Contractors who wash facades, roofs and solar panels want to reach high surfaces without scaffolding or lifts. They need a six-rotor cleaning spray drone, fed with water through a hanging hose from a pump on the ground. They fly it daily, carry it in a van, repair it themselves and pay for each hour it stands still. Blades, drives and landing gear get damaged, so these must come off with hand tools.

The pilot aims by flying; it is enough if the tilt of the jet can be changed between flights. He needs a forward view and a reading of the distance to the wall. The machine works in its own spray, with detergent, sun and dust. It is a middle-priced working tool.

The maker has an ordinary light-engineering shop. Regional suppliers offer castings, forgings, mouldings, extrusions, sheet work, composites, rubber and electronics.

| Need | Target or limit |
|---|---|
| Yearly volume | 300 |
| Hanging hose, filled | 10 kg |
| Water | 15 L/min at 200 bar; 50 N of recoil |
| Hose connection | G1/4 |
| Hover with hose | 18 min |
| Greatest thrust | at least 2 times take-off weight |
| Take-off mass with hose | 40 kg at most |
| Ready to fly | 2.8 m across, 0.7 m high at most |
| Packed in the van | 1.25 m by 1.6 m at most |
| Jet tilt | at least 10° up and down |
| Hard landing | 3 g on one side |
| Spray on the electronics | IPX5 |
| Battery change | without tools |

# The design

**What the hose and the jet ask of the aircraft**

1. **Weight.** I budget 21 kg without the hose. A tally of the pieces comes to about 24.3 kg, 16% over, so I size on 34.3 kg with the hose, or 336 N. Each rotor then hovers at 56 N.

2. **Recoil.** The 50 N pushes the machine back, and it must lean by atan(50/336) = 8.5° to hold its place. The jet therefore needs its own tilt setting.

3. **Gusts.** A rotor gives 130 N at 4,400 rpm. I size the structure for 147 N.

**Rotors: long flight inside 2.8 m**

4. **Propeller.** I choose 762 mm propellers, 850 mm from the centre. Neighbouring discs clear each other by 88 mm, and the machine measures 2,462 mm over the tips. A 560 mm propeller has 54% of the disc area and needs about 1.36 times the power, which leaves 13 minutes. An 875 mm propeller fills the 2.8 m limit and saves power, but its longer arms bend about half as much again.

5. **Motor.** An 8120 outrunner drives each propeller directly, with no gearbox to seal. Hover takes an estimated 4,100 W, so a rotor needs at most 683 W / 300 rad/s = 2.3 N m; the motor is rated at 2.5. At 4,400 rpm it takes 48 A, about 4.6 N m, against a peak of 5.7. Two 6901 bearings carry the shaft. A shoulder in the motor base takes the lift.

6. **Battery.** A 14-cell, 1,554 Wh pack gives 1,554 × 0.8 / 4,100 = 0.30 h. Six motors at full thrust draw 288 A, and the pack allows 300 A for seconds. That is far too much for the leads of one arm, so each arm has its own 80 A fuse, soldered to the power board. The motor's 60 A peak is 75% of its rating.

7. **Blades.** They are moulded in PA6-GF30 and swing on 10 mm steel bushes. A blade pulls an estimated 2.3 kN. The bush's two 8 mm spigots carry this into hub and strap, so the M5 bolt only clamps. Four M4 screws release the whole propeller.

**Arms that fold without parting a wire**

8. **Fold or plug.** Plug-in arms would pack smaller, but put a power connector in the spray at every arm. I fold each arm sideways by 120° about a vertical pin, 487 mm out, and the leads run through unbroken. With the blades swung back along the arms, the folded ring is about 1,075 mm across.

9. **Lock.** A gust bends the fold with 147 N × 363 mm = 53 N m. A pin and latch would rattle under this. A sleeve with an M52 × 1.5 thread pulls on a 60° cone and presses two butt faces together, so the joint has no play and the pin carries no flight load while they stay shut. The hand torque that the sleeve needs for this at 53 N m is still to be worked out. The sleeve stays on the arm.

10. **Tubes and hub.** The arms are 38 × 2 mm carbon fibre tube of about 70 GPa. Phenolic tube, at about 7 GPa, would bend some 27 mm in hover and 70 mm in a gust; these bend 2.7 and 7 mm. A glass ply inside and outside keeps the carbon off the leads and the aluminium. Twelve extruded half clamps hold them between two 2.5 mm plates. At the clamp's edge the gust gives 147 N × 718 mm / 1,935 mm³ = 55 MPa.

**Keeping the wash water out**

11. **Hub.** A vacuum-formed ABS canopy covers it. The bottom plate fills the canopy to within 2.5 mm, a sponge frame closes that gap, and rubber fills the arm notches. Leads pass the plate through sealing grommets.

12. **Pods.** Each speed controller is potted and sits in a die-cast pod, with fins below it and a drain hole. The pod needn't be watertight.

**Lance, battery and landing**

13. **Lance.** A motorised gimbal would add mass and a drive in the spray, though the pilot aims by flying. I hang a rigid lance on a pivot instead; a wing nut presses a cone into one of three sinks, at −15°, 0 and +22°. The upper one sits higher because the machine leans forward against the recoil: at 15° it would leave only 6.5° above level. Raised, the lance clears the front cross rail by 7 mm, and the nozzle stays about 55 mm from the sweep of the front blades. The hose hangs from an eye straight below the pivot, so its weight doesn't turn a level lance.

14. **Pressure pipe.** An 8 × 1 mm stainless liner carries the water. At 20 MPa its inner wall sees 20 × (4² + 3²) / (4² − 3²) = 71 MPa. The laminate tube round it only stiffens it.

15. **Battery tray.** The pack lies under the hub on foam, held by two straps. It lifts over a lip and slides out to the rear. Its top lies 44 mm under the canopy's rim.

16. **Landing gear.** The legs are 22 × 1.9 mm 6061 tube. A 3 g landing on one skid puts 358 N on each of its legs. Acting 85 mm outside the cross rail, with 180 N of side drag 318 mm below it, this gives 88 N m / 556 mm³ = 158 MPa, against a yield near 275. The cross rail's bolt runs fore and aft, near the leg's neutral axis in this load.

17. **Sight.** A housing at the nose holds a camera with a lamp and a distance radar; picture and reading reach the pilot through the receiver. Near a wall the flight controller holds the approach to 0.5 m/s, and it stops it when the radar reads 2 m. The front blade tips, 931 mm ahead of the radar, are then 1,069 mm from the wall. A second's delay and braking at 1 m/s² would use 0.5 + 0.13 = 0.63 m of this. Echoes from within 0.9 m don't count: there the raised lance crosses the radar's view, and the blades would reach a wall first.

**Making 300 a year**

- Pods, lenses and blades: die-cast or moulded. Six of each pod half and lens, and six blades of each hand, make 1,800 of each a year.
- Canopy: vacuum-formed and routed; one a machine doesn't pay for an injection mould.
- Compass mast, nose housing and bezel: printed in PA12, without tools.
- Root clamps, tray clamps and lock sleeves: cut from extrusions, then machined.
- Fold halves, motor parts and lance ends: turned, with bearing and cone seats cut in one chucking.
- Tray, brackets, node plates and hanger: laser-cut, the first two bent.
- Hub plates: routed. Legs: bent soft, aged, drilled in a jig.
- Arm tubes: rolled from carbon fibre by a composites supplier, then cut and drilled; resin seals the cut edges, where bare carbon would corrode the aluminium.
- Bought: motor windings and magnets, controllers, fuses, battery, avionics, bearings, coupler, hose elbow, bonded seals and fasteners.

**Assembly and repair**

1. Fit seal, grommets, power board, nose and lower root clamps to the bottom plate.
2. Build each arm with its fold, draw in the leads, and screw it into its clamp.
3. Fit the flight controller, close the top plate and bolt through.
4. Build the gear with its tray and bolt it under the arms.
5. Build each motor, screw it to its pod top, plug in the controller and close the pod round the tube.
6. Hang the lance, close the canopy, strap in the battery and fit the propellers last.

A leg comes off with its side frame: two M8 bolts and two cross-rail bolts free the frame, and one more parts the leg from the skid. A pod comes off by seven screws and the plug of the arm's leads. A broken inner arm tube or a blown arm fuse means opening the hub; that is the dear repair.

**Check against the brief**

| Target | Verdict |
|---|---|
| 300 a year | The processes suit it; the shop's hours for each machine aren't worked out yet |
| Middle price | Not costed; needed before release |
| 10 kg hose | To be tested; see arm stiffness below |
| 200 bar, 15 L/min | To be tested; liner at 71 MPa |
| G1/4 | Met: the port of the hose elbow |
| 18 min | To be tested; 18 min by calculation, no margin |
| Thrust 2 times weight | To be tested; 780/336 = 2.3 |
| 40 kg | 34.3 kg estimated; to be weighed |
| 2.8 m, 0.7 m | Met: 2,462 and 606 mm |
| 1.25 × 1.6 m packed | Met: about 1,075 × 1,390 mm with the lance on |
| Jet tilt 10° | Down met: 15°. Up not shown, as the calculation leaves no margin: of the 22° on the machine, its 8.5° lean leaves 13.5° above level. With the hose on the ground the lean grows to atan(50/238) = 12° and leaves 10°. A lighter machine leans further, so the angle must be checked again after weighing, and the upper sink and the end of its slot moved up if it falls short. Tilted down, the nozzle clears the floor by 22 mm |
| 3 g landing | To be tested; 158 MPa |
| IPX5 | To be tested; the battery and its plug aren't specified as sealed, and must be |
| Detergent, sun, dust | Not shown; plastics, rubber and anodising must be checked against the detergents and tested |
| Battery without tools | Met: two straps and a plug, opened by hand |

**Weak spots**

- **Arm stiffness rests on the laminate.** The 7 mm in a gust holds only if the supplier's tubes reach 70 GPa at these sizes. The machine must not fly until a built arm, held at its root and loaded with 147 N at the rotor, has shown it.
- The front blade tips reach 263 mm beyond the nozzle, so the blades set the distance to the wall, and the nozzle washes from 1.3 m or more. Only the radar's stop keeps the blades off the wall; it has to be tested with the jet on, also with the lance raised into the radar's view, and as the water is cut off: until the machine levels, its lean then drives it at the wall with 50 N / 34.3 kg = 1.5 m/s². With the delay and braking above, even from rest it would go 1.46 × 1² / 2 + 1.46² / 2 = 1.8 m and strike. The stop must therefore act sooner or begin farther out.
- The hose pulls 99 mm ahead of the centre, so each front rotor lifts 98 N × 99 mm / (4 × 736 mm) = 3.3 N more than the average. The recoil acts low and adds to this, so the front motors hover near their rated torque; their heating over 18 minutes must be calculated before release.
- Full thrust needs 47.4 V, which a nearly empty pack may not hold. The charge at which the pilot must land has to be set so that twice the weight is still there.
- The battery plug is the only hard disconnect. The arm fuses must be tested with an arm's leads shorted, to show that they open before the leads overheat and before the pack's own protection cuts off all six motors; flight with one blown must be tested too.
- Nothing in the hinge holds a folded arm; the user straps it by the hook on its clip.
- The blade eye sees an estimated 45 MPa, against about 100 for the moist nylon. A thrown blade can kill, so moist blades must first survive a spin at twice the pull, 4,400 × √2 = 6,200 rpm, and repeated starts.

**Next steps**

1. Load an arm to qualify its laminate, settle the sleeve's torque and prove the blades: the first flight waits for all three.
2. Test the fuses, correct and test the wall stop, and work out the front motors' heating and the cost: release waits for all four.
3. Weigh the machine and check the upper tilt: release waits for this too, since the brief sets the tilt.

design.py (build123d, millimetres) builds the pieces and their assembly, and ends with product, the parts list, where each made piece names the folder of its shop programs. Its other words: bodies: what moves as one, the first standing still; joins: how the copies of a body hold; joints: a tree, each at 0 in the pose drawn; stops: copies that meet at the end of a range; cables: drawn only; order: each copy with the way it comes from, and how far; show: about six seconds of the product at work; carries: the load of its use; yearly: how many are made in a year; spec: the ratings, loads, sizes and flows of such a product; drives: what moves each axis; tools: tool points with their payload; balances: it walks, flies, swims or balances. Part 1 of 4:

FILE: design.py
"""Six-rotor hose-fed washing drone. The lance points along -y; arm 1 points along +x and the arms count anticlockwise."""

from functools import cache
from math import asin, atan2, cos, degrees, hypot, pi, radians, sin, sqrt, tan

from build123d import *


# ---------------------------------------------------------------- Layout
ARMS = 6
ROTOR_R = 850
ARM_Z = 500
FOLD_R = 487
PROP_ANGLES = (90, 97, 79, 86, 105, 81)  # each blade pair from its arm
SIDE_ARMS, CORNER_ARMS = (0, 3), (1, 2, 4, 5)
CLEAR = {3: 3.4, 4: 4.5, 5: 5.5, 6: 6.6, 8: 9}  # ISO 273 medium clearance holes
PITCH = {3: 0.5, 4: 0.7, 5: 0.8, 6: 1, 8: 1.25}
LEAD_IN, TAPPING_PILOT_D, CLAMP_PLAY = 0.5, 2.3, 0.1  # a slit clamp slides on with this play, and its screw takes it up

# ---------------------------------------------------------------- Hub
PLATE_T, PLATE_CORNER_R = 2.5, 8
ROOT_H, ROOT_W, ROOT_L, ROOT_GAP = 23, 56, 44, 1  # half clamps between the plates
ROOT_R = 110
ROOT_BOLTS = [(x, y) for x in (-16, 16) for y in (-24, 24)]
ROOT_VOID, ROOT_VOID_R = ((8, 20.5), (19.5, 9.5), (19.5, 20.5)), 1.2  # lightens each corner of a half clamp
LOCATOR_X, LOCATOR_HOLE_D = -8, 3.2
ROOT_SEAT_SCREWS, SINK_D = [(LOCATOR_X, 0), (-LOCATOR_X, 0)], 6.7  # two countersunk screws centre and clock each lower half on the bottom plate
ROOT_SHUT_SCREWS, ROOT_THREAD_L, SHUT_HEAD_HOLE_D = [(7, 24), (-7, -24)], 8, 5.8  # two screws shut each clamp on its tube; their heads locate the top plate
DECK_Z = ARM_Z - ROOT_H  # upper face of the bottom plate
ROOF_Z = ARM_Z + ROOT_H  # lower face of the top plate
PLATE_R, PLATE_HALF = 138, 34  # edge of the top plate at each arm
TOP_OPENING_D = 136
FLOOR_GAP, FLOOR_NOTCH_R = 2.5, 3  # the bottom plate fills the canopy but for this gap
SEAL_T, SEAL_PRESS = 6, 1  # a sponge frame under the plate's edge presses on the canopy and on the arms' boots
SEAL_OPENING = [(40, -200), (57, -184), (130, -142), (162, -116), (162, -64), (133, -40), (133, 40), (162, 64), (162, 116), (130, 142), (57, 184), (28, 196)]  # its right half
LEAD_HOLE_D, LEAD_Y, LEAD_D, LEAD_CORE_D = 38, 8, 9, 6  # the battery leads leave to the right, clear of the battery's way and of the compass
LEAD_CLAMP_SIZE, LEAD_CLAMP_X, LEAD_CLAMP_SCREW_Y, LEAD_SQUEEZE = (48, 13, 8), 78, 19, 0.4  # takes the pull on the battery plug
NOSE_HOLE_D, NOSE_HOLE_Y, NOSE_LEAD_X, NOSE_LEAD_D = 16, -150, 3, 3.5
COAX_HOLES, COAX_HOLE_D, COAX_D = [(-54, -168), (54, -168)], 10, 2
HOLE_GROMMET_WALL, HOLE_GROMMET_LIP, HOLE_GROMMET_FLANGE = 2, 1, 3
ROOT_BOLT_L, ROOT_WASHER = 60, (9, 4, 0.8)  # captive under bolt head and nut
BOARD_R, BOARD_HALF, BOARD_T, BOARD_LIFT, BOARD_HOLE_D = 48, 18, 2, 10, 3.2  # power board
BOARD_Z = DECK_Z + BOARD_LIFT
SPACER_AT = [(x, y) for x in (-36, 36) for y in (-21, 21)]
PLATFORM_LIFT, PLATFORM_T, PLATFORM_SIZE, PLATFORM_CORNER_R = 15, 2, (84, 80), 16
PLATFORM_Z = BOARD_Z + BOARD_T + PLATFORM_LIFT
SOCKET_R, SOCKET_L, SOCKET_PITCH, SOCKET_PIN_D, PIN_INSET = 32, 18, 7.2, 2.7, 2  # XT60PW-F
AUX_SOCKET_R, AUX_SOCKET_L, AUX_PITCH, AUX_PIN_D = 36, 16, 5, 1.9  # XT30PW-F
FUSE_SIZE, FUSE_R = (12, 10, 5), 24  # one for each arm, between the battery leads and the arm's socket
TAPE_T, TAPE_SIZE, PAD_CORNER_R = 2, (36, 30), 4
CONTROLLER_SIZE, PORT_Z, PORT_PITCH, SIGNAL_PLUG = (46, 72, 18), 7, 24, (8, 4, 5)
MODULE_SIZE, MODULE_R = (44, 34, 14), 116  # power module and receiver
GNSS_D, GNSS_H, GNSS_R = 48, 15, 112
MAST_H, MAST_FOOT, MAST_D, MAST_WALL, MAST_TOP_D, MAST_SCREW_X = 55, (32, 8), 14, 2.5, 46, 11  # lifts the compass under the crown

# ---------------------------------------------------------------- Canopy
CANOPY_RIM, CANOPY_TOP, CANOPY_WALL, CANOPY_DRAFT = 459, 606, 1.7, 4
CROWN_Y, CROWN_RADII, CANOPY_BULGE = 75, (470, 680), 0.1  # summit of the crown, its radii across and along, and the swell of the roof
# Meridians of the right half from nose to tail: rim x, y; height of the eave; edge of the crown x, y
CANOPY = [
    (12, -216, 488, 10, -106), (40, -215, 488, 32, -100), (58, -210, 494, 52, -86), (70, -202, 514, 68, -70), (88, -192, 536, 80, -58), (108, -180, 544, 88, -53),
    (132, -166, 536, 96, -50), (152, -152, 520, 104, -47), (168, -134, 512, 112, -44), (175, -118, 512, 119, -41), (175, -100, 516, 124, -38), (175, -74, 528, 129, -34),
    (175, -56, 538, 132, -32), (159, -42, 550, 134, -24), (152, -22, 560, 135, -12), (152, 24, 565, 136, 18), (157, 42, 564, 139, 38), (175, 54, 556, 148, 56),
    (175, 74, 558, 152, 76), (175, 100, 560, 153, 98), (175, 120, 556, 147, 111), (168, 140, 556, 139, 124), (150, 156, 560, 124, 137), (108, 180, 566, 91, 156),
    (68, 203, 566, 60, 173), (28, 210, 562, 25, 177),
]
SCOOP_AT, SCOOP_TURN, SCOOP_RADII, SCOOP_DEPTH = (73, -13, 594), 17, (130, 14), 2.5  # a shallow scoop on each side of the crown: its radii along and across
NOTCH_REACH, NOTCH_DROP, NOTCH_SQUEEZE = (12, 28), 60, 0.5  # of the arms' notches: behind and beyond their boots' backs, down past the rim, and into the rubber
CANOPY_SIDE_X, CANOPY_SCREW_Y, CANOPY_SCREW_Z = 175, 86, 492
SEAL_WASHER_D, SEAL_WASHER_BORE, SEAL_WASHER_T, SEAL_SQUEEZE = 10, 4.8, 2, 0.35
CANOPY_BUSH_D, CANOPY_BUSH_BORE, CANOPY_BUSH_FLANGE = 5, 3.2, 1.2  # the screw comes tight on it, and it sets the washer's squeeze
BRACKET_T, BRACKET_W, BRACKET_FOOT, BRACKET_H = 3, 20, 24, 23
BRACKET_HOLES = (-18, 5)  # from the outer face of the upright and to each side
BOOT_D, BOOT_R, BOOT_BAND, BOOT_CONE, BOOT_WALL = 64, 198, 14, 16, 3
GROMMET_D, GROMMET_R, GROMMET_T, RUBBER_BORE = 52, 143, 10, 36

# ---------------------------------------------------------------- Arms
TUBE_D, TUBE_WALL = 38, 2
TUBE_DOG_D = 3.2  # the collar screws' tips locate the tube
COLLAR_D, COLLAR_WAYS = 43, [(0, 1, 0), (0, -1, 0), (0, 0, 1), (0, 0, -1)]
LAND_D, SOCKET_D = 50.3, 38.1  # running fit under the sleeve, glue gap round the tube
FORK_END, FORK_SCREW = -75, -63  # along the arm from the hinge pin
TONGUE_END, TONGUE_SCREW = 75, 46
FLANGE_D, FLANGE_X, FLANGE_L = 54, -31, 4
# The sleeve screws on the fork, and its cone draws the tongue's butt face against the fork's: the joint has no play, and the pin carries no flight load
LOCK_THREAD, LOCK_PITCH, LOCK_XS = 52, 1.5, (-25, -16)  # M52 x 1.5
CONE_XS, LIP_BORE = (18, 21), 46.8  # a 60 degree cone; the lip passes over the collar screws
WEB_L, WEB_BORE = 11.5, 20  # cable way through the hinge
GUIDE_BORE, GUIDE_FLANGE, GUIDE_GRIP = 17, (24, 1.5), 0.06  # a nylon bush in each half keeps the leads off the metal
PIN_Y, PIN_D, PIN_L, KNUCKLE_R = 17, 5, 28, 5.5
PIN_SEAT_D, PIN_SPOT_D = 4.98, 8  # pressed into the fork until the ram meets the spot face
HINGE_BUSH_D, HINGE_BUSH_BORE, HINGE_BUSH_L, HINGE_FLANGE = 7, 5.1, 5, (10, 1)  # pressed into the tongue
TONGUE_HALF, KNUCKLE_ROOM, KNUCKLE_FILLET = 7.5, 9.5, 4.2
FORK_SLOT = (2 * (KNUCKLE_ROOM + KNUCKLE_FILLET), 2 * (TONGUE_HALF + HINGE_FLANGE[1]) + 0.2)
FOLD_ANGLE = 120
SLEEVE_D, SLEEVE_MOUTH, SLEEVE_NOSE, SLEEVE_BORE = 56.5, -30, 27, 50.4
SLEEVE_TRAVEL = TONGUE_END - SLEEVE_NOSE
SLEEVE_THREAD_XS, SLEEVE_RELIEF_L = (-24.5, -14), 4.5
DRAG_RING, DRAG_GROOVE_W, DRAG_BORE = (49, 2), 3, 52.6  # a greased O-ring, squeezed 10%, keeps water out of the thread and the sleeve from creeping
SLEEVE_TAPER, SLEEVE_NOSE_D, SLEEVE_NECK_D, SLEEVE_NECK_W = (17, 22), 52.5, 50.5, 2.5
FLUTES, FLUTE_DEPTH = 30, 0.6
INNER_TUBE = (ROOT_R - ROOT_L / 2, FOLD_R - WEB_L)
CLIP_T, CLIP_D, CLIP_SLIT, CLIP_LUG, CLIP_SCREW_Z, CLIP_DROP = 8, 50, 2, 6, -29, 45
CLIP_HOOK, CLIP_EDGE = (17, 7), 5

# ---------------------------------------------------------------- Pods, about the rotor axis, x outward
POD_R, POD_TAIL_X, POD_TAIL_R = 48, -54, 26
POD_TOP, POD_FLOOR, POD_WALL, POD_DRAFT, POD_EDGE_R = 20, 15, 2, 3, 1.5
POD_MOUTH, POD_STOP, SADDLE_R, POD_SLIT = -140, -82, 21.5, 0.5
OUTER_TUBE = (FOLD_R + WEB_L, ROTOR_R + POD_STOP)
POD_LOCATOR_X, POD_LOCATOR_HOLE_D = -120, 4.1  # a screw's tip in the tube clocks the pod and keeps it on
RIB_XS, RIB_H = (-136, -102, -96, -90, -84, -78, -72, -66), 2.5
FIN_XS, FIN_H, FIN_T = (-42, -36, -30, -24, -18, -12, -6, 6, 12, 18, 24, 30, 36, 42), 4, 2
NOSE_X, NOSE_HALF, NOSE_BROW, NOSE_TOP = 55, 28, 9, 18
POD_CLAMP_SCREWS = [(x, y) for x in (-127, -113) for y in (-25.5, 25.5)]
POD_PAD_H, POD_PAD = 6, (14, 13)
POD_SCREWS, POD_THREAD_L, POD_BOSS_D = [(0, -42), (0, 42)], 7, 7
POD_DRAIN_X, POD_DRAIN_D = -60, 3  # at the lowest point of pod and tube
MOTOR_PCD, PHASE_HOLES, PHASE_HOLE_D = 50, [(-33, y) for y in (-8, 0, 8)], 5
SHAFT_ROOM_D, PHASE_LEAD_D = 20, 3.5
LENS_W, LENS_H, LENS_DEPTH, LENS_WALL, LENS_Z = 40, 10, 5, 1.5, -5.8
LENS_FLANGE, LENS_DRAFT = (44, 11.6), 2
LAMP_SIZE, LAMP_T = (42, 11), 1.6
ESC_SIZE, ESC_X = (60, 46, 12), -7
PHASE_SOCKET_X, PHASE_SOCKET_L, PHASE_PITCH = 10, 14, 6  # on the speed controller's lid

# ---------------------------------------------------------------- Motors, heights above the arm's axis
MOTOR_D = 89
BASE_FLANGE, BASE_BOSS, BASE_BOSS_D = 22.5, 26, 58
TOWER_D, TOWER_STEP_D, TOWER_BORE = 32, 38, 21
STATOR_D, STATOR_Z, STATOR_H, SLOTS, POLES = 81, 29, 20, 36, 42  # 8120 outrunner
RING_D, RING_Z, RING_H, AIR_GAP = 87, 28, 22, 0.4
BEARING = (12, 24, 6)  # 6901
BEARING_ZS, BEARING_SEAT_D, JOURNAL_D = (22, 43), 23.98, 11.99  # the outer rings are pressed in (N7, tight to 90 C), the shaft slides in (g6)
BEARING_SPRING = (15.6, 12.2, 1)  # as fitted; it preloads both bearings, and the lower one takes the lift from the end washer
BELL_RIM, BELL_SHOULDER, BELL_ROOF, BELL_TOP, BELL_HUB_D, BELL_HUB = 23.5, 52, 53.5, 55.5, 38, (51, 59)
SHAFT_SEAT_D, SHAFT_HEAD_D, SHAFT_HEAD_T, PILOT_D, PILOT_L = 15.5, 19, 2, 8, 3
SHAFT_PRESS, SHAFT_THREAD_L = 0.05, 10
END_WASHER_T = 2
PROP_PCD = 28  # four M4

# ---------------------------------------------------------------- Propellers
PROP_D = 762
BLADE_PIVOT, JAW_R, JAW_T, HUB_R, STRAP_T = 30, 12, 9, 18, 3
POST_X, POST_D, STRAP_NOTCH_D = 12, 8, 7.6  # the notches pass the hub screws
BUSH_D, BUSH_BORE, SPIGOT_D, SPIGOT_L, SPIGOT_SEAT = 10, 5.2, 7.98, 2.5, (8, 2.7)  # the bush's spigots take the blade's pull into hub and strap
BLADE_ROOT_T, BLADE_ROOT_R = 11, 13
BLADE_WASHER, WAVE_WASHER, WAVE_ROOM = (20, 10.2, 1), (20, 10.5, 0.5), 0.7  # the wave washer gives the pivot its light friction
BLADE_BORE, CORED_D = BUSH_D + 0.2, 9.6
JAW_GAP = BLADE_ROOT_T + 2 * BLADE_WASHER[2] + WAVE_ROOM
JAW_Z = BELL_HUB[1] + JAW_T
BLADE_Z = JAW_Z + BLADE_WASHER[2] + BLADE_ROOT_T / 2
BLADE_L = PROP_D / 2 - BLADE_PIVOT
BLADE_CONE, BLADE_STACK = 0.7, 0.7  # the blade rises outward, and its sections hang on this share of their mid-chord, so that spin and lift bend it opposite ways
# The wedge that leads the root into the blade: span, leading side, trailing side, underside, top
SPINE = [(4, 11.5, -11.5, -5.3, 5.3), (14, 11, -12, -5.3, 5.3), (30, 6, -12, -3, 7), (58, -4, -7, 2.6, 5.8)]
SPINE_DRAFT = 6
# The wedge is cored from below to a channel whose sides run into the eye: span, leading side, trailing side, ceiling
CHANNEL = [(8, 7.6, -8.1, 1.7), (14, 7.2, -8.2, 1.7), (30, 2.6, -8.2, 3), (50, -3.8, -5.8, 3.2)]
EYE_GROOVE, EYE_WEB = (8.3, 9.5), 3.6  # a groove in each face keeps the eye's walls mouldable
# Stations from the pivot: span, leading edge, trailing edge, thickness, pitch angle
BLADE = [
    (5, 9, -9, 4.3, 0), (9, 14, -14, 4.5, 1), (20, 15.5, -24, 4.5, 8), (30, 16.5, -42, 4.4, 17), (48, 17, -52, 4.4, 19),
    (80, 17, -51, 4.3, 18), (125, 17, -46, 4.1, 14.5), (175, 15, -40, 3.8, 12), (225, 13, -34, 3.3, 10), (275, 11, -27, 2.8, 8.5),
    (315, 9, -21, 2.4, 7.5), (338, 8, -18, 2.2, 7), (347, 6, -16, 2, 7), (BLADE_L, 1, -11, 1.6, 7),
]

# ---------------------------------------------------------------- Landing gear
RING_W, RING_WALL, RING_SLIT, RING_LUG, RING_SCREW_Y = 12, 4, 1.5, 5, 26.5
RING_WAIST, RING_FILLET, RING_LUG_L, RING_BORE = 18, 1.6, 15, TUBE_D + CLAMP_PLAY
FOOT_T, FOOT_HOLE_Y, WING_HOLE_Y, WING_EDGE = 7, 23, 38, 5
ARM_CLAMP_R, ARM_CLAMP_DROP = 258, 28
STRUT_CLAMP_R, STRUT_CLAMP_DROP = 288, 19
NODE_X, NODE_Y, NODE_T, NODE_BOSS_R, NODE_EAR_RS = 184, 208, 6, 15, (7, 8)
NODE_Z = ARM_Z - ARM_CLAMP_DROP  # upper face of the node plates
ANTENNA_R, ANTENNA_D, ANTENNA_L = 243, 11, 128
STRUT_D, SIDE_RAIL_D, STRUT_WALL, FLAT_L, FLAT_HOLE = 20, 16, 1, 28, 11
DRAIN_D, DRAIN_X = 3, 50
STRUT_SPACER_D, STRUT_SPACER_BORE, STRUT_SPACER_H = 18, 8.5, ARM_CLAMP_DROP - STRUT_CLAMP_DROP + FOOT_T
LEG_D, LEG_WALL, LEG_BEND_R = 22, 1.9, 55
LEG_SOCKET_D, LEG_SOCKET_L, LEG_SOCKET_FLOOR, LEG_SOCKET_BOLT = 28, 50, 15, 34
SOCKET_Z = NODE_Z - NODE_T - 2 * STRUT_WALL
FOAM_D, FOAM_BORE, FOAM_UP, FOAM_ALONG = 46, 21, 48, 120
KNEE_Z, FOOT_X, FOOT_Y, LEG_END_Y = 368, 283, 390, 130
SKID_D, SKID_WALL, SKID_LAP, SKID_Z = 18, 1.5, 45, FOAM_D / 2
SKID_BOLT_Y = LEG_END_Y + 20
RAIL_Z, CROSS_D, TRAY_RAIL_D, TRAY_RAIL_X = 318, 20, 16, 110
CROSS_WALL, RAIL_WALL = 3, 1.5  # the cross rail bears its bolts without a sleeve
RAIL_END_D, RAIL_END_SPAN, RAIL_END_FLOOR, RAIL_END_BOLT = 25, (-8, 50), 20, 38  # from the leg's axis
CHEEK_D, CHEEK_TAPER, SADDLE_D = 30, (12, 18), LEG_D + 0.1  # two cheeks straddle the leg; their bolt lies fore and aft, where landing strains the leg least
DRILL_POINT = tan(radians(31))
TEE_SOCKET_D, TEE_CORNER_R = TRAY_RAIL_D + 0.1, 5
TEE_L, TEE_BACK, TEE_FACE, TEE_BOSS_D, TEE_TOP, TEE_FLOOR, TEE_BOLT = 60, 6, 17, 21, 34, 14, 23  # from the cross rail's axis
P_CLIP_L, P_CLIP_WALL, P_CLIP_TAIL, P_CLIP_SCREW, P_CLIP_TOP, P_CLIP_BOTTOM = 22, 3.5, 30, 22, 4, 3
P_CLIP_PINCH, P_CLIP_DROP = 14.5, 19  # the pinch screw and the end of its lugs, under the rail's axis
TRAY_T, TRAY_W, TRAY_L, TRAY_Y, TRAY_LIP, TRAY_BEND_R = 2.5, 190, 250, -10, 14, 3
TRAY_Z = RAIL_Z + P_CLIP_TOP
TRAY_SLOT, TRAY_SLOT_PITCH, TRAY_SLOT_COUNT, TRAY_SLOT_Y = (5, 40), (9, 60), (17, 3), -20
TRAY_GRIP_D, TRAY_GRIP_Y = 30, 84
TRAY_CLIP_Y = 104
BATTERY_SIZE, BATTERY_HANDLE = (172, 236, 84), (110, 32, 14)
BATTERY_PAD, BATTERY_PAD_X = (30, 200, 6), 56
BATTERY_Z = TRAY_Z + TRAY_T + BATTERY_PAD[2]
STRAP_YS, STRAP_W, STRAP_WEB, STRAP_SLOT = (-75, 75), 25, 1.5, (30, 4)

# ---------------------------------------------------------------- Nose housing
NOSE_W, NOSE_ARC_R, NOSE_FRONT, NOSE_SETBACK, NOSE_BACK = 82, 60, -206, -189, -134
NOSE_ZS, NOSE_WALL = (378, 418, DECK_Z - PLATE_T), 2.5
NOSE_SCREWS, NOSE_BOSS = [(-34, -162), (34, -162)], (10, 14)
WINDOW_LEDGE = 4
BEZEL_ANGLE, WINDOW_ANGLE, WINDOW_H, WINDOW_T, BEZEL_T = 42, 36, 30, 1.5, 2

# ---------------------------------------------------------------- Lance
LANCE_Z, LANCE_D, LANCE_WALL, LANCE_YS = 235, 22, 1.5, (-788, 110)  # to the shoulders of its ends
LINER_D, LINER_WALL = 8, 1
LINER_RING = (19.4, 7.6, 6)  # two keep the liner from ringing at the rotors' speed
G14_D, G14_PITCH, G14_L = 13.16, 1.337, 12  # G1/4 to ISO 228
LANCE_END_D, LANCE_END_L, LINER_LAP, WATER_D = 18.9, 34, 10, 5  # shoulder to ISO 1179
LANCE_NECK, LANCE_FLATS, LANCE_FLAT_ZS = 14, 16, (-13, -3)  # flats for a counter-spanner stand out of the tube
BONDED_RING, BONDED_LIP = (20.6, 16.4, 2), (16.4, 13.2, 2.5)  # a G1/4 bonded seal between shoulder and port
PIVOT_Y, PIVOT_Z, LOCK_R = -99, 262, 40
LANCE_DOWN, LANCE_UP = -15, 22  # the machine leans forward against the recoil by up to 12 degrees, which the upper tilt makes good
HANGER_T, HANGER_X, HANGER_EYE_R = 8, -2, 12
HANGER_FRONT, HANGER_THROAT, HANGER_TAIL, HANGER_DEPTHS = -27, 30, 205, (20, 15)  # a spine from end to end of the tray, from the pivot
HANGER_CORNER_R, STRAP_WAY, PIVOT_BORE, LOCK_SLOT_W = 5, 3, 6.1, 5.8
INDEX_D, INDEX_CONE, INDEX_CLEAR, LOCK_STUD_OUT = 9.5, (12, 6.2, 4), 2.4, 12  # the lock washer's cone sits in one of three sinks along the slot
HANGER_SCREWS, HANGER_THREAD_L = (-19, 39, 197), 9  # from the pivot
CLAMP_L, CLAMP_X, CLAMP_Z, CLAMP_ARM_T, CLAMP_ARM_R, CLAMP_SLIT = 40, (-14, 23), (-22, 14), 8, 9, 1.5
CLAMP_SCREWS = [(17, -11), (17, 11)]

# ---------------------------------------------------------------- Worked-out places
ARM = [Rot(0, 0, 360 / ARMS * k) * Pos(0, 0, ARM_Z) for k in range(ARMS)]
FOLD = [arm * Pos(FOLD_R, 0, 0) for arm in ARM]
POD = [arm * Pos(ROTOR_R, 0, 0) for arm in ARM]
ROTOR = [pod * Rot(0, 0, angle) for pod, angle in zip(POD, PROP_ANGLES)]
CORNERS = [(1, 1), (-1, 1), (-1, -1), (1, -1)]  # signs of x and y, in the order of CORNER_ARMS
LEG_PATH = [Vector(NODE_X, NODE_Y, SOCKET_Z - LEG_SOCKET_FLOOR), Vector(NODE_X, NODE_Y, KNEE_Z), Vector(FOOT_X, FOOT_Y, SKID_Z), Vector(FOOT_X, LEG_END_Y, SKID_Z)]
LEG_WAY = (LEG_PATH[2] - LEG_PATH[1]).normalized()
RAIL_NODE = LEG_PATH[1] + LEG_WAY * ((RAIL_Z - KNEE_Z) / LEG_WAY.Z)
LEG_SPLAY = degrees(asin(LEG_WAY.X))
LEG_RAKE = degrees(atan2(LEG_WAY.Y, -LEG_WAY.Z))
NODE_ON_ARM = (ARM[1].inverse() * Pos(NODE_X, NODE_Y, 0)).position
STRUT_HOLES = hypot(STRUT_CLAMP_R - NODE_X, NODE_Y - WING_HOLE_Y)
CROSS_HALF = RAIL_NODE.X - RAIL_END_FLOOR
TRAY_RAIL_HALF = RAIL_NODE.Y - TEE_FLOOR
MOTOR_SCREWS = [(MOTOR_PCD / 2 * cos(radians(a)), MOTOR_PCD / 2 * sin(radians(a))) for a in range(45, 360, 90)]
PROP_SCREWS = [(PROP_PCD / 2 * cos(radians(a)), PROP_PCD / 2 * sin(radians(a))) for a in range(45, 360, 90)]
CANOPY_SLOPE = tan(radians(CANOPY_DRAFT))
CANOPY_SCREW_X = CANOPY_SIDE_X - (CANOPY_SCREW_Z - CANOPY_RIM) * CANOPY_SLOPE
CANOPY_BUSH_L = CANOPY_WALL + SEAL_WASHER_T - SEAL_SQUEEZE
BRACKET_X = CANOPY_SIDE_X - (DECK_Z - CANOPY_RIM) * CANOPY_SLOPE - CANOPY_WALL / cos(radians(CANOPY_DRAFT))
BRACKET_SCREW_UP = (CANOPY_SCREW_Z - CANOPY_WALL * sin(radians(CANOPY_DRAFT)) - DECK_Z) / cos(radians(CANOPY_DRAFT))
POD_SLOPE = tan(radians(POD_DRAFT))
BOTTOM = (Align.CENTER, Align.CENTER, Align.MIN)
TOP = (Align.CENTER, Align.CENTER, Align.MAX)


# ================================================================ Sketches and tools shared by the pieces
def facing(point, way, x_dir=None):
    """The place at point whose z runs along way."""
    return Plane(origin=point, x_dir=x_dir, z_dir=way).location


def half_section(points, along_x=False):
    """The section of a turned piece, from (radius, station) corners, about Z or about X."""
    with BuildSketch(Plane.XZ) as section:
        Polygon(*[(s, r) if along_x else (r, s) for r, s in points], align=None)
    return section.sketch


def belt(discs, plane=Plane.XY):
    """The outline of a belt drawn anticlockwise round discs (x, y, radius)."""
    normals = [atan2(b[1] - a[1], b[0] - a[0]) - pi / 2 + asin((a[2] - b[2]) / hypot(b[0] - a[0], b[1] - a[1])) for a, b in zip(discs, discs[1:] + discs[:1])]
    rim = lambda disc, t: (disc[0] + disc[2] * cos(t), disc[1] + disc[2] * sin(t))
    with BuildSketch(plane) as outline:
        with BuildLine():
            for k, disc in enumerate(discs):
                start, end = normals[k - 1], normals[k]
                ThreePointArc(rim(disc, start), rim(disc, start + (end - start) % (2 * pi) / 2), rim(disc, end))
                Line(rim(disc, end), rim(discs[(k + 1) % len(discs)], end))
        make_face()
    return outline.sketch


def bore(d, point, way, depth):
    """A drilled hole from point along way."""
    return Solid.make_cylinder(d / 2, depth, Plane(origin=point, z_dir=way))


def blind_thread(d, point, way, depth):
    """A blind tapped hole, with three pitches of tap-drill hole and the drill's point beyond the thread."""
    core, drilled = (d - PITCH[d]) / 2, depth + 3 * PITCH[d]
    section = half_section([(0, 0), (d / 2, 0), (d / 2, depth), (core, depth), (core, drilled), (0, drilled + core * DRILL_POINT)])
    return facing(point, way) * Solid.revolve(section.face(), 360, Axis.Z)


def sink(d, point, way):
    """A 90 degree countersink or lead-in, d across at point."""
    return facing(point, way) * Solid.make_cone(d / 2, 0, d / 2)


def smoothed(rows, closed=False):
    """Rows of sizes with every corner cut once, at the quarter points."""
    pairs = zip(rows, rows[1:] + rows[:1] if closed else rows[1:])
    cut = [tuple(p + (q - p) * t for p, q in zip(a, b)) for a, b in pairs for t in (0.25, 0.75)]
    return cut if closed else [rows[0], *cut[1:-1], rows[-1]]


def closed_spline(points):
    return Wire([Edge.make_spline([Vector(*p) for p in points], periodic=True, parameters=list(range(len(points) + 1)))])


def plain_tube(d, wall, start, end, lead_in=0):
    """A length of tube along X."""
    with BuildPart() as tube:
        with BuildSketch(Plane.YZ.offset(start)):
            Circle(d / 2)
            Circle(d / 2 - wall, mode=Mode.SUBTRACT)
        extrude(amount=end - start)
        if lead_in:
            chamfer(tube.edges().filter_by(GeomType.CIRCLE).group_by(SortBy.RADIUS)[-1], lead_in)
    return tube.part


def ring(outside, inside, height):
    with BuildPart() as washer:
        Cylinder(outside / 2, height, align=BOTTOM)
        Cylinder(inside / 2, height, align=BOTTOM, mode=Mode.SUBTRACT)
    return washer.part


def angle_section(foot, height, t, radius, lean=0):
    """A bent angle in XZ: the foot runs along -x from the heel at the origin, the upright leans over it."""
    up, inward = Vector(-sin(radians(lean)), cos(radians(lean))), Vector(-cos(radians(lean)), -sin(radians(lean)))
    crook = Vector(-t * tan(radians(45 + lean / 2)), t)
    with BuildSketch(Plane.XZ) as section:
        Polygon((-foot, 0), (0, 0), up * height, up * height + inward * t, crook, (-foot, t), align=None)
        fillet(section.vertices().sort_by_distance((0, 0, 0))[0], radius + t)
        fillet(section.vertices().sort_by_distance(crook)[0], radius)
    return section.sketch


# ================================================================ Hub
def round_arms(points):
    """Points given on arm 1, repeated on every arm."""
    return [(x * cos(a) - y * sin(a), x * sin(a) + y * cos(a)) for a in (2 * pi * k / ARMS for k in range(ARMS)) for x, y in points]


ROOT_BOLT_HOLES = round_arms([(ROOT_R + x, y) for x, y in ROOT_BOLTS])
LOCATOR_HOLES = round_arms([(ROOT_R + LOCATOR_X, 0)])
BRACKET_SCREWS = [(sx * (BRACKET_X + BRACKET_HOLES[0]), sy * CANOPY_SCREW_Y + side * BRACKET_HOLES[1]) for sx, sy in CORNERS for side in (-1, 1)]
BOARD_OUTLINE = round_arms([(BOARD_R, -BOARD_HALF), (BOARD_R, BOARD_HALF)])
LEAD_CLAMP_SCREWS = [(LEAD_CLAMP_X, side * LEAD_CLAMP_SCREW_Y) for side in (-1, 1)]
SEAT_HOLES, SHUT_HOLES = (round_arms([(ROOT_R + x, y) for x, y in points]) for points in (ROOT_SEAT_SCREWS, ROOT_SHUT_SCREWS))
MAST_SCREWS = [(side * MAST_SCREW_X, GNSS_R) for side in (-1, 1)]
PLATE_OUTLINE = round_arms([(PLATE_R, -PLATE_HALF), (PLATE_R, PLATE_HALF)])


def make_top_plate():
    with BuildPart() as plate:
        with BuildSketch() as plan:
            Polygon(*PLATE_OUTLINE, align=None)
            fillet(plan.vertices(), PLATE_CORNER_R)
            Circle(TOP_OPENING_D / 2, mode=Mode.SUBTRACT)
        extrude(amount=PLATE_T)
        with Locations(*ROOT_BOLT_HOLES):
            Hole(CLEAR[4] / 2)
        with Locations(*SHUT_HOLES):
            Hole(SHUT_HEAD_HOLE_D / 2)
        with Locations(*LOCATOR_HOLES, *MAST_SCREWS):
            Hole(CLEAR[3] / 2)
    return plate.part


def floor_outline(inset, z, squeeze, corner_r):
    """The canopy's wall at height z, less the room of each arm's boot or grommet."""
    rim = [line[0] - Vector(0, 0, z) for line in canopy_net(inset, z)]
    with BuildSketch() as outline:
        with BuildLine():
            for before, here, after in zip(rim[-1:] + rim, rim, rim[1:] + rim[:1]):
                Bezier((before + here) / 2, here, (here + after) / 2)
        make_face()
        for k, (d, radius) in enumerate(CANOPY_NOTCHES):
            with Locations(Rot(0, 0, 360 / ARMS * k) * Pos(radius + squeeze, 0)):
                RectangleRounded(NOTCH_REACH[1], d - 2 * squeeze, corner_r, align=(Align.MIN, Align.CENTER), mode=Mode.SUBTRACT)
    return outline.sketch


def make_bottom_plate():
    with BuildPart() as plate:
        extrude(floor_outline(CANOPY_WALL + FLOOR_GAP, DECK_Z, -1.5, FLOOR_NOTCH_R), amount=PLATE_T, dir=(0, 0, 1))
        for points, d in (([(0, 0)], LEAD_HOLE_D), ([(0, NOSE_HOLE_Y)], NOSE_HOLE_D), (COAX_HOLES, COAX_HOLE_D), (ROOT_BOLT_HOLES, CLEAR[4])):
            with Locations(*points):
                Hole(d / 2)
        with Locations(*SPACER_AT, *BRACKET_SCREWS, *NOSE_SCREWS, *LEAD_CLAMP_SCREWS, *SEAT_HOLES):
            Hole(CLEAR[3] / 2)
        add([sink(SINK_D, (x, y, 0), (0, 0, 1)) for x, y in SEAT_HOLES], mode=Mode.SUBTRACT)
    return plate.part


SEAL_Z = DECK_Z - PLATE_T - SEAL_T


def make_canopy_seal():
    with BuildPart() as seal:
        with BuildSketch():
            add(floor_outline(CANOPY_WALL - SEAL_PRESS, SEAL_Z + SEAL_T / 2, SEAL_PRESS, 1))
            Polygon(*SEAL_OPENING, *[(-x, y) for x, y in reversed(SEAL_OPENING)], align=None, mode=Mode.SUBTRACT)
        extrude(amount=SEAL_T, dir=(0, 0, 1))
    return seal.part


def make_compass_mast():
    r, (foot_d, foot_h) = MAST_D / 2, MAST_FOOT
    with BuildPart() as mast:
        revolve(half_section([(r - MAST_WALL, 0), (foot_d / 2, 0), (foot_d / 2, foot_h), (r + 2, foot_h), (r, foot_h + 4), (r, MAST_H - 8), (r + 5, MAST_H - MAST_WALL),
                              (MAST_TOP_D / 2, MAST_H - MAST_WALL), (MAST_TOP_D / 2, MAST_H), (r - MAST_WALL, MAST_H)]), Axis.Z)
        add([bore(TAPPING_PILOT_D, (x, 0, 0), (0, 0, 1), foot_h) for x, y in MAST_SCREWS], mode=Mode.SUBTRACT)
    return mast.part


def make_platform():
    with BuildPart() as plate:
        with BuildSketch():
            RectangleRounded(*PLATFORM_SIZE, PLATFORM_CORNER_R)
        extrude(amount=PLATFORM_T)
        with Locations(*SPACER_AT):
            Hole(CLEAR[3] / 2)
    return plate.part


def root_clamp_section():
    """The extruded half clamp in YZ: a saddle, a flat back and two bolt columns, with a void in each corner."""
    with BuildSketch(Plane.YZ) as section:
        with Locations((0, ROOT_GAP / 2)):
            Rectangle(ROOT_W, ROOT_H - ROOT_GAP / 2, align=(Align.CENTER, Align.MIN))
        fillet(section.vertices(), 1)
        Circle(TUBE_D / 2, mode=Mode.SUBTRACT)
        with BuildSketch(mode=Mode.SUBTRACT) as voids:
            for side in (-1, 1):
                Polygon(*[(side * y, z) for y, z in ROOT_VOID[::side]], align=None)
            fillet(voids.vertices(), ROOT_VOID_R)
    return section.sketch


def make_root_clamp():
    with BuildPart() as clamp:
        extrude(root_clamp_section(), amount=ROOT_L / 2, both=True)
        with Locations(*ROOT_BOLTS):
            Hole(CLEAR[4] / 2)
        with Locations(*ROOT_SEAT_SCREWS):
            Hole(3 / 2)
        with Locations(*ROOT_SHUT_SCREWS):
            Hole(CLEAR[3] / 2)
        add([blind_thread(3, (x, -y, ROOT_GAP / 2), (0, 0, 1), ROOT_THREAD_L) for x, y in ROOT_SHUT_SCREWS], mode=Mode.SUBTRACT)
    return clamp.part


def make_power_board():
    with BuildPart() as board:
        with BuildSketch():
            Polygon(*BOARD_OUTLINE, align=None)
        extrude(amount=BOARD_T)
        with Locations(*SPACER_AT):
            Hole(BOARD_HOLE_D / 2)
        with Locations((0, -LEAD_Y), (0, LEAD_Y)):
            Hole(LEAD_CORE_D / 2)
        with Locations(*round_arms([(SOCKET_R + PIN_INSET, side * SOCKET_PITCH / 2) for side in (-1, 1)])):
            Hole(SOCKET_PIN_D / 2)
        with Locations(*[(side * AUX_PITCH / 2, AUX_SOCKET_R + PIN_INSET) for side in (-1, 1)]):
            Hole(AUX_PIN_D / 2)
    return board.part


def make_lead_clamp():
    """A saddle over both battery leads; it lies in XY, with the face that meets the plate at y = 0."""
    width, height, thickness = LEAD_CLAMP_SIZE
    with BuildPart() as clamp:
        with BuildSketch() as plan:
            Rectangle(width, height, align=(Align.CENTER, Align.MAX))
            fillet(plan.vertices().group_by(Axis.Y)[0], 1)
            with Locations((-LEAD_Y, 0), (LEAD_Y, 0)):
                SlotOverall(2 * (LEAD_D - LEAD_SQUEEZE), LEAD_D + LEAD_SQUEEZE, rotation=90, mode=Mode.SUBTRACT)
        extrude(amount=thickness)
        add([bore(TAPPING_PILOT_D, (y, 0, thickness / 2), (0, -1, 0), height) for x, y in LEAD_CLAMP_SCREWS], mode=Mode.SUBTRACT)
    return clamp.part


def make_tape_pad():
    with BuildPart() as pad:
        with BuildSketch():
            RectangleRounded(*TAPE_SIZE, PAD_CORNER_R)
        extrude(amount=TAPE_T)
    return pad.part


# ================================================================ Canopy
def crown_z(x, y):
    return CANOPY_TOP - x ** 2 / (2 * CROWN_RADII[0]) - (y - CROWN_Y) ** 2 / (2 * CROWN_RADII[1])


def canopy_net(inset, rim_z):
    """The control points of the skin: for each meridian, from the rim up the wall, over the roof and across the crown to its summit."""
    rows = CANOPY + [(-x, y, eave, -edge_x, edge_y) for x, y, eave, edge_x, edge_y in reversed(CANOPY)]
    lines = []
    for before, (x, y, eave_z, edge_x, edge_y), after in zip(rows[-1:] + rows, rows, rows[1:] + rows[:1]):
        inward = (Vector(before[1] - y, x - before[0]).normalized() + Vector(y - after[1], after[0] - x).normalized()).normalized()
        wall = lambda down: Vector(x, y, CANOPY_RIM) + (inward * CANOPY_SLOPE + Vector(0, 0, 1)) * (eave_z - down - CANOPY_RIM)
        dome = lambda t: Vector(edge_x * t, CROWN_Y + (edge_y - CROWN_Y) * t, crown_z(edge_x * t, CROWN_Y + (edge_y - CROWN_Y) * t) if t > 0.1 else CANOPY_TOP)
        eave, edge = wall(0), dome(1)
        roof = lambda t: eave + (edge - eave) * t + Vector(0, 0, CANOPY_BULGE * (edge.Z - eave.Z) * sin(pi * t))
        near = min(14 / (edge - eave).length, 0.3)
        lines.append([wall(eave_z - rim_z), wall(14), eave, roof(near), roof(0.5), roof(1 - near), edge, *map(dome, (0.9, 0.6, 0.3, 0.08, 0.04))])
    net = []
    for before, line, after in zip(lines[-1:] + lines, lines, lines[1:] + lines[:1]):
        unit = lambda a, b, c: (b - a).normalized() + (c - b).normalized()
        normals = [unit(before[j], line[j], after[j]).cross(unit(*line[j - 1:j + 2])).normalized() for j in range(1, len(line) - 2)]
        normals = [Vector(normals[0].X, normals[0].Y).normalized(), *normals, Vector(0, 0, 1), Vector(0, 0, 1)]
        net.append([p - normal * inset for p, normal in zip(line, normals)])
    return net


@cache
def canopy_skin(inset, rim_z=CANOPY_RIM):
    """The faces of the outer or the inner skin, one smooth patch about each control point, and its rim."""
    net, faces = canopy_net(inset, rim_z), []
    middle = lambda a, b: [(p + q) / 2 for p, q in zip(a, b)]
    for before, line, after in zip(net[-1:] + net, net, net[1:] + net[:1]):
        columns, last = (middle(before, line), line, middle(line, after)), len(line) - 2
        for j in range(1, last + 1):
            faces.append(Face.make_bezier_surface([[c[0] if j == 1 else (c[j - 1] + c[j]) / 2, c[j], c[-1] if j == last else (c[j] + c[j + 1]) / 2] for c in columns]))
    rim = Wire.combine([min(f.edges(), key=lambda e: (e @ 0.5).Z) for f in faces[::last]])[0]
    summit = Wire.combine([min(f.edges(), key=lambda e: (e @ 0.5 - Vector(0, CROWN_Y, CANOPY_TOP)).length) for f in faces[last - 1::last]])[0]
    return [*faces, Face(summit)], rim


def arm_notch(d, radius):
    """The notch of the canopy for one arm, open to the rim, in the arm's frame."""
    with BuildPart() as notch:
        with BuildSketch(Plane.YZ.offset(radius - NOTCH_REACH[0])):
            with Locations((0, -NOTCH_DROP / 2)):
                SlotCenterToCenter(NOTCH_DROP, d - 2 * NOTCH_SQUEEZE, rotation=90)
        extrude(amount=sum(NOTCH_REACH))
    return notch.part


CANOPY_NOTCHES = [(GROMMET_D, GROMMET_R) if k in SIDE_ARMS else (BOOT_D, BOOT_R) for k in range(ARMS)]
CANOPY_SCREWS = [facing((sx * CANOPY_SCREW_X, sy * CANOPY_SCREW_Y, CANOPY_SCREW_Z), (sx, 0, CANOPY_SLOPE)) for sx, sy in CORNERS]


def scoops(wall):
    """What each scoop takes out of the crown; with wall, its bulge on the inside."""
    (x, y, z), (along, across) = SCOOP_AT, SCOOP_RADII
    with BuildPart() as scoop:
        with Locations((0, 0, along - SCOOP_DEPTH)):
            Torus(along - across, across + wall, rotation=(90, 0, 0))
        with Locations((0, 0, -0.75 * wall if wall else SCOOP_DEPTH)):
            Box(along, 4 * across, across, align=TOP, mode=Mode.INTERSECT)
    slope = (y - CROWN_Y) / CROWN_RADII[1]
    return [facing((side * x, y, z), (side * x / CROWN_RADII[0], slope, 1), (1, 0, -side * x / CROWN_RADII[0])) * Rot(0, 0, side * SCOOP_TURN) * scoop.part for side in (-1, 1)]


@cache
def make_canopy():
    with BuildPart() as canopy:
        (outer, rim), (inner, inner_rim) = canopy_skin(0), canopy_skin(CANOPY_WALL)
        add(Solid(Shell([*outer, *inner, Face(rim, [inner_rim])])).fix())
        add(scoops(CANOPY_WALL))
        add(scoops(0), mode=Mode.SUBTRACT)
        add([arm * arm_notch(*notch) for arm, notch in zip(ARM, CANOPY_NOTCHES)], mode=Mode.SUBTRACT)
        with Locations(*CANOPY_SCREWS):
            Cylinder(CLEAR[5] / 2, 12, mode=Mode.SUBTRACT)
    return canopy.part


def make_canopy_bracket():
    lean = radians(CANOPY_DRAFT)
    with BuildPart() as bracket:
        extrude(angle_section(BRACKET_FOOT, BRACKET_H, BRACKET_T, BRACKET_T, CANOPY_DRAFT), amount=BRACKET_W / 2, both=True)
        add([bore(3, (BRACKET_HOLES[0], side * BRACKET_HOLES[1], 0), (0, 0, 1), BRACKET_T) for side in (-1, 1)], mode=Mode.SUBTRACT)
        add(bore(3, (-BRACKET_SCREW_UP * sin(lean), 0, BRACKET_SCREW_UP * cos(lean)), (-cos(lean), 0, -sin(lean)), BRACKET_T), mode=Mode.SUBTRACT)
    return bracket.part


def make_seal_washer():
    return ring(SEAL_WASHER_D, SEAL_WASHER_BORE, SEAL_WASHER_T)


CANOPY_BUSH_OUTSIDE = [(CANOPY_BUSH_D / 2, 0), (CANOPY_BUSH_D / 2, CANOPY_BUSH_L), (SEAL_WASHER_D / 2, CANOPY_BUSH_L), (SEAL_WASHER_D / 2, CANOPY_BUSH_L + CANOPY_BUSH_FLANGE)]


def make_canopy_bush():
    with BuildPart() as bush:
        revolve(half_section([(CANOPY_BUSH_BORE / 2, 0), *CANOPY_BUSH_OUTSIDE, (CANOPY_BUSH_BORE / 2, CANOPY_BUSH_L + CANOPY_BUSH_FLANGE)]), Axis.Z)
    return bush.part


BOOT_OUTSIDE = [(BOOT_D / 2 - 0.5, BOOT_BAND), (TUBE_D / 2 + 4, BOOT_BAND + 9), (TUBE_D / 2 + 2.5, BOOT_BAND + BOOT_CONE)]
BOOT_INSIDE = [(BOOT_D / 2 - BOOT_WALL - 0.5, BOOT_BAND - BOOT_WALL), (RUBBER_BORE / 2, BOOT_BAND + 8), (RUBBER_BORE / 2, BOOT_BAND + BOOT_CONE)]


def notch_filler(d, drop):
    """Round over the arm and square below it, where +x is down."""
    with BuildSketch() as outline:
        Circle(d / 2)
        Rectangle(drop, d, align=(Align.MIN, Align.CENTER))
        fillet(outline.vertices().group_by(Axis.X)[-1], 1)
    return outline.sketch


def boot_skin():
    """The boot's band stands against the edge of the canopy's seal, and its apron closes the notch down to the rim."""
    with BuildPart() as skin:
        extrude(notch_filler(BOOT_D, ARM_Z - SEAL_Z), amount=BOOT_BAND)
        extrude(notch_filler(BOOT_D, ARM_Z - CANOPY_RIM), amount=BOOT_WALL)
        revolve(half_section([(0, BOOT_BAND), *BOOT_OUTSIDE, (0, BOOT_BAND + BOOT_CONE)]), Axis.Z)
    return skin.part


def make_root_boot():
    with BuildPart() as boot:
        add(boot_skin())
        extrude(notch_filler(BOOT_D - 2 * BOOT_WALL, ARM_Z - SEAL_Z - BOOT_WALL), amount=BOOT_BAND - BOOT_WALL, mode=Mode.SUBTRACT)
        revolve(half_section([(0, BOOT_BAND - BOOT_WALL), *BOOT_INSIDE, (0, BOOT_BAND + BOOT_CONE)]), Axis.Z, mode=Mode.SUBTRACT)
    return boot.part


def make_side_grommet():
    with BuildPart() as grommet:
        extrude(notch_filler(GROMMET_D, ARM_Z - CANOPY_RIM), amount=GROMMET_T)
        Hole(RUBBER_BORE / 2)
    return grommet.part


# ================================================================ Arms
def collar_holes(d, x):
    return [bore(d, (x, 0, 0), way, COLLAR_D) for way in COLLAR_WAYS]


def make_inner_tube():
    with BuildPart() as tube:
        add(plain_tube(TUBE_D, TUBE_WALL, *INNER_TUBE))
        add(collar_holes(TUBE_DOG_D, FOLD_R + FORK_SCREW), mode=Mode.SUBTRACT)
        add(bore(LOCATOR_HOLE_D, (ROOT_R + LOCATOR_X, 0, 0), (0, 0, 1), TUBE_D), mode=Mode.SUBTRACT)
    return tube.part


def make_outer_tube():
    with BuildPart() as tube:
        add(plain_tube(TUBE_D, TUBE_WALL, *OUTER_TUBE))
        add(collar_holes(TUBE_DOG_D, FOLD_R + TONGUE_SCREW), mode=Mode.SUBTRACT)
        add(bore(POD_LOCATOR_HOLE_D, (ROTOR_R + POD_LOCATOR_X, 0, 0), (0, 0, 1), TUBE_D), mode=Mode.SUBTRACT)
    return tube.part


def socket_bore(end):
    """Corners of the bore of a hinge half, from the mouth of its tube socket to the knuckle."""
    way, r = (1 if end > 0 else -1), SOCKET_D / 2
    return [(r + LEAD_IN, end), (r, end - way * LEAD_IN), (r, way * WEB_L), (WEB_BORE / 2, way * WEB_L), (WEB_BORE / 2, -way * KNUCKLE_R)]


DRAG_GROOVE_X = LOCK_XS[0] - DRAG_GROOVE_W  # the ring's groove is the thread's relief
FORK_COLLAR = [(COLLAR_D / 2 - LEAD_IN, FORK_END), (COLLAR_D / 2, FORK_END + LEAD_IN), (COLLAR_D / 2, FLANGE_X - FLANGE_L - 1), (FLANGE_D / 2, FLANGE_X - FLANGE_L + 1)]
FORK_LAND = [(FLANGE_D / 2, FLANGE_X), (LOCK_THREAD / 2, FLANGE_X), (LOCK_THREAD / 2, LOCK_XS[1] - 1), (LAND_D / 2, LOCK_XS[1]), (LAND_D / 2, KNUCKLE_R)]
DRAG_GROOVE = [(DRAG_RING[0] / 2, DRAG_GROOVE_X), (DRAG_RING[0] / 2, LOCK_XS[0]), (FLANGE_D / 2, LOCK_XS[0]), (FLANGE_D / 2, DRAG_GROOVE_X)]
LOCK_CONE = [(LIP_BORE / 2, CONE_XS[1]), (LAND_D / 2, CONE_XS[0])]
TONGUE_OUTSIDE = [(COLLAR_D / 2 - LEAD_IN, TONGUE_END), (COLLAR_D / 2, TONGUE_END - LEAD_IN), (COLLAR_D / 2, CONE_XS[1] + 2), *LOCK_CONE, (LAND_D / 2, -KNUCKLE_R)]

def hinge_plan(way):
    """A hinge half seen along its pin: butt face, knuckle, and the bevel that stops the fold. way: the side that its tube lies on."""
    reach, bevel = 40, radians(90 - FOLD_ANGLE / 2)
    with BuildSketch() as plan:
        Polygon(*[(way * x, y) for x, y in [(0, -reach), (2 * reach, -reach), (2 * reach, PIN_Y + reach * sin(bevel)), (reach * cos(bevel), PIN_Y + reach * sin(bevel)), (0, PIN_Y)][::way]], align=None)
        with Locations((0, PIN_Y)):
            Circle(KNUCKLE_R)
        fillet([v for v in plan.vertices() if abs(hypot(v.X, v.Y - PIN_Y) - KNUCKLE_R) < 0.01 and abs(v.Y - PIN_Y) > 0.01], KNUCKLE_FILLET)
    return plan.sketch


def make_fork():
    with BuildPart() as fork:
        revolve(half_section(FORK_COLLAR + FORK_LAND + socket_bore(FORK_END)[::-1], along_x=True), Axis.X)
        revolve(half_section(DRAG_GROOVE, along_x=True), Axis.X, mode=Mode.SUBTRACT)
        extrude(hinge_plan(-1), amount=FLANGE_D, both=True, mode=Mode.INTERSECT)
        with BuildSketch(Plane.YZ.offset(-KNUCKLE_ROOM)):
            with Locations((PIN_Y, 0)):
                RectangleRounded(*FORK_SLOT, KNUCKLE_FILLET)
        extrude(amount=2 * KNUCKLE_ROOM, mode=Mode.SUBTRACT)
        with Locations((0, PIN_Y)):
            Hole(PIN_SEAT_D / 2)
        add([bore(PIN_SPOT_D, (0, PIN_Y, PIN_L / 2), (0, 0, 1), LAND_D), sink(PIN_D + LEAD_IN, (0, PIN_Y, PIN_L / 2), (0, 0, -1))], mode=Mode.SUBTRACT)
        add(collar_holes(3, FORK_SCREW), mode=Mode.SUBTRACT)
    return fork.part


def make_tongue():
    with BuildPart() as tongue:
        revolve(half_section(TONGUE_OUTSIDE + socket_bore(TONGUE_END)[::-1], along_x=True), Axis.X)
        extrude(hinge_plan(1), amount=FLANGE_D, both=True, mode=Mode.INTERSECT)
        for side in (-1, 1):
            add(bore(2 * KNUCKLE_ROOM, (0, PIN_Y, side * TONGUE_HALF), (0, 0, side), LAND_D), mode=Mode.SUBTRACT)
        with Locations((0, PIN_Y)):
            Hole(HINGE_BUSH_D / 2)
        add(collar_holes(3, TONGUE_SCREW), mode=Mode.SUBTRACT)
    return tongue.part


FLUTED = [((SLEEVE_D / 2 - depth) * cos(a), (SLEEVE_D / 2 - depth) * sin(a)) for k in range(FLUTES)
          for a, depth in ((2 * pi * (k + share) / FLUTES, depth) for share, depth in ((0, 0), (0.45, 0), (0.58, FLUTE_DEPTH), (0.87, FLUTE_DEPTH)))]
SLEEVE_OUTSIDE = [(SLEEVE_D / 2 - 0.7, SLEEVE_MOUTH), (SLEEVE_D / 2 + 0.5, SLEEVE_MOUTH + 1.2), (SLEEVE_D / 2 + 0.5, SLEEVE_TAPER[0]), (SLEEVE_NOSE_D / 2, SLEEVE_TAPER[1]), (SLEEVE_NOSE_D / 2, SLEEVE_NOSE - LEAD_IN), (SLEEVE_NOSE_D / 2 - LEAD_IN, SLEEVE_NOSE)]
SLEEVE_INSIDE = [(DRAG_BORE / 2 + 0.4, SLEEVE_MOUTH), (DRAG_BORE / 2, SLEEVE_MOUTH + 1.2), (DRAG_BORE / 2, SLEEVE_THREAD_XS[0]), (LOCK_THREAD / 2, SLEEVE_THREAD_XS[0]), (LOCK_THREAD / 2, SLEEVE_THREAD_XS[1]),
                 (DRAG_BORE / 2, SLEEVE_THREAD_XS[1]), (DRAG_BORE / 2, SLEEVE_THREAD_XS[1] + SLEEVE_RELIEF_L), (SLEEVE_BORE / 2, SLEEVE_THREAD_XS[1] + SLEEVE_RELIEF_L),
                 (SLEEVE_BORE / 2, CONE_XS[0] - (SLEEVE_BORE - LAND_D) / (LAND_D - LIP_BORE) * (CONE_XS[1] - CONE_XS[0])), LOCK_CONE[0], (LIP_BORE / 2, SLEEVE_NOSE)]


def make_lock_sleeve():
    with BuildPart() as sleeve:
        with BuildSketch(Plane.YZ.offset(SLEEVE_MOUTH)):
            Polygon(*FLUTED, align=None)
        extrude(amount=SLEEVE_NOSE - SLEEVE_MOUTH)
        revolve(half_section(SLEEVE_OUTSIDE + SLEEVE_INSIDE[::-1], along_x=True), Axis.X, mode=Mode.INTERSECT)
        add(plain_tube(SLEEVE_D, (SLEEVE_D - SLEEVE_NECK_D) / 2, SLEEVE_TAPER[1], SLEEVE_TAPER[1] + SLEEVE_NECK_W), mode=Mode.SUBTRACT)
    return sleeve.part


def make_arm_clip():
    """A slit ring that ends the sleeve's travel; its longer lug ends in a hook for a carrying strap; it lies in XY with the hook toward -y."""
    half = CLIP_SLIT / 2 + CLIP_LUG
    with BuildPart() as clip:
        with BuildSketch():
            Circle(CLIP_D / 2)
            Polygon((-half, 0), (-half, CLIP_SCREW_Z - CLIP_EDGE), (CLIP_SLIT / 2, CLIP_SCREW_Z - CLIP_EDGE), (CLIP_SLIT / 2, CLIP_EDGE - CLIP_DROP), (half, CLIP_EDGE - CLIP_DROP), (half, 0), align=None)
            with Locations((0, CLIP_HOOK[1] / 2 - CLIP_DROP)):
                SlotOverall(*CLIP_HOOK)
            Circle(TUBE_D / 2, mode=Mode.SUBTRACT)
            Rectangle(CLIP_SLIT, CLIP_EDGE - CLIP_SCREW_Z, align=(Align.CENTER, Align.MAX), mode=Mode.SUBTRACT)
        extrude(amount=CLIP_T)
        add([bore(CLEAR[3], (0, CLIP_SCREW_Z, CLIP_T / 2), (-1, 0, 0), half), bore(3, (0, CLIP_SCREW_Z, CLIP_T / 2), (1, 0, 0), half)], mode=Mode.SUBTRACT)
    return clip.part


# ================================================================ Pods: both halves are drawn above their parting, and the bottom is turned over
def pod_plan(z, inset):
    lean = z * POD_SLOPE + inset
    return belt([(0, 0, POD_R - lean), (POD_TAIL_X + 0.3 * z, 0, POD_TAIL_R - lean - 0.3 * z)], Plane.XY.offset(z))


def nose_plan(z, inset, setback=0):
    lean = z * POD_SLOPE + inset
    front, half, r = NOSE_X - lean - setback, NOSE_HALF - lean, 5 - inset - z * POD_SLOPE
    return belt([(front - r, -half + r, r), (front - r, half - r, r), (20, half - r, r), (20, -half + r, r)], Plane.XY.offset(z))


def pod_body(top, inset):
    """The teardrop and the lamp nose of a pod half: its outside, or with a wall's inset its room."""
    height, start = (POD_TOP if top else POD_FLOOR) - inset, -1 if inset else 0
    brow = [nose_plan(NOSE_BROW - inset / 2, inset), nose_plan(NOSE_TOP - inset, inset, 7)] if top else [nose_plan(height, inset)]
    with BuildPart() as body:
        loft([pod_plan(start, inset), pod_plan(height, inset)], ruled=True)
        fillet(body.edges().group_by(Axis.Z)[-1], POD_EDGE_R - inset / 4)
        loft([nose_plan(start, inset), *brow], ruled=True)
    return body.part


def tapered_pad(x, y, length, width, z, height):
    r, lean = width / 2, abs(height) * POD_SLOPE
    ends = lambda r, z: belt([(x - length / 2, y, r), (x + length / 2, y, r)], Plane.XY.offset(z))
    with BuildPart() as pad:
        loft([ends(r, z), ends(r - lean, z + height)], ruled=True)
    return pad.part
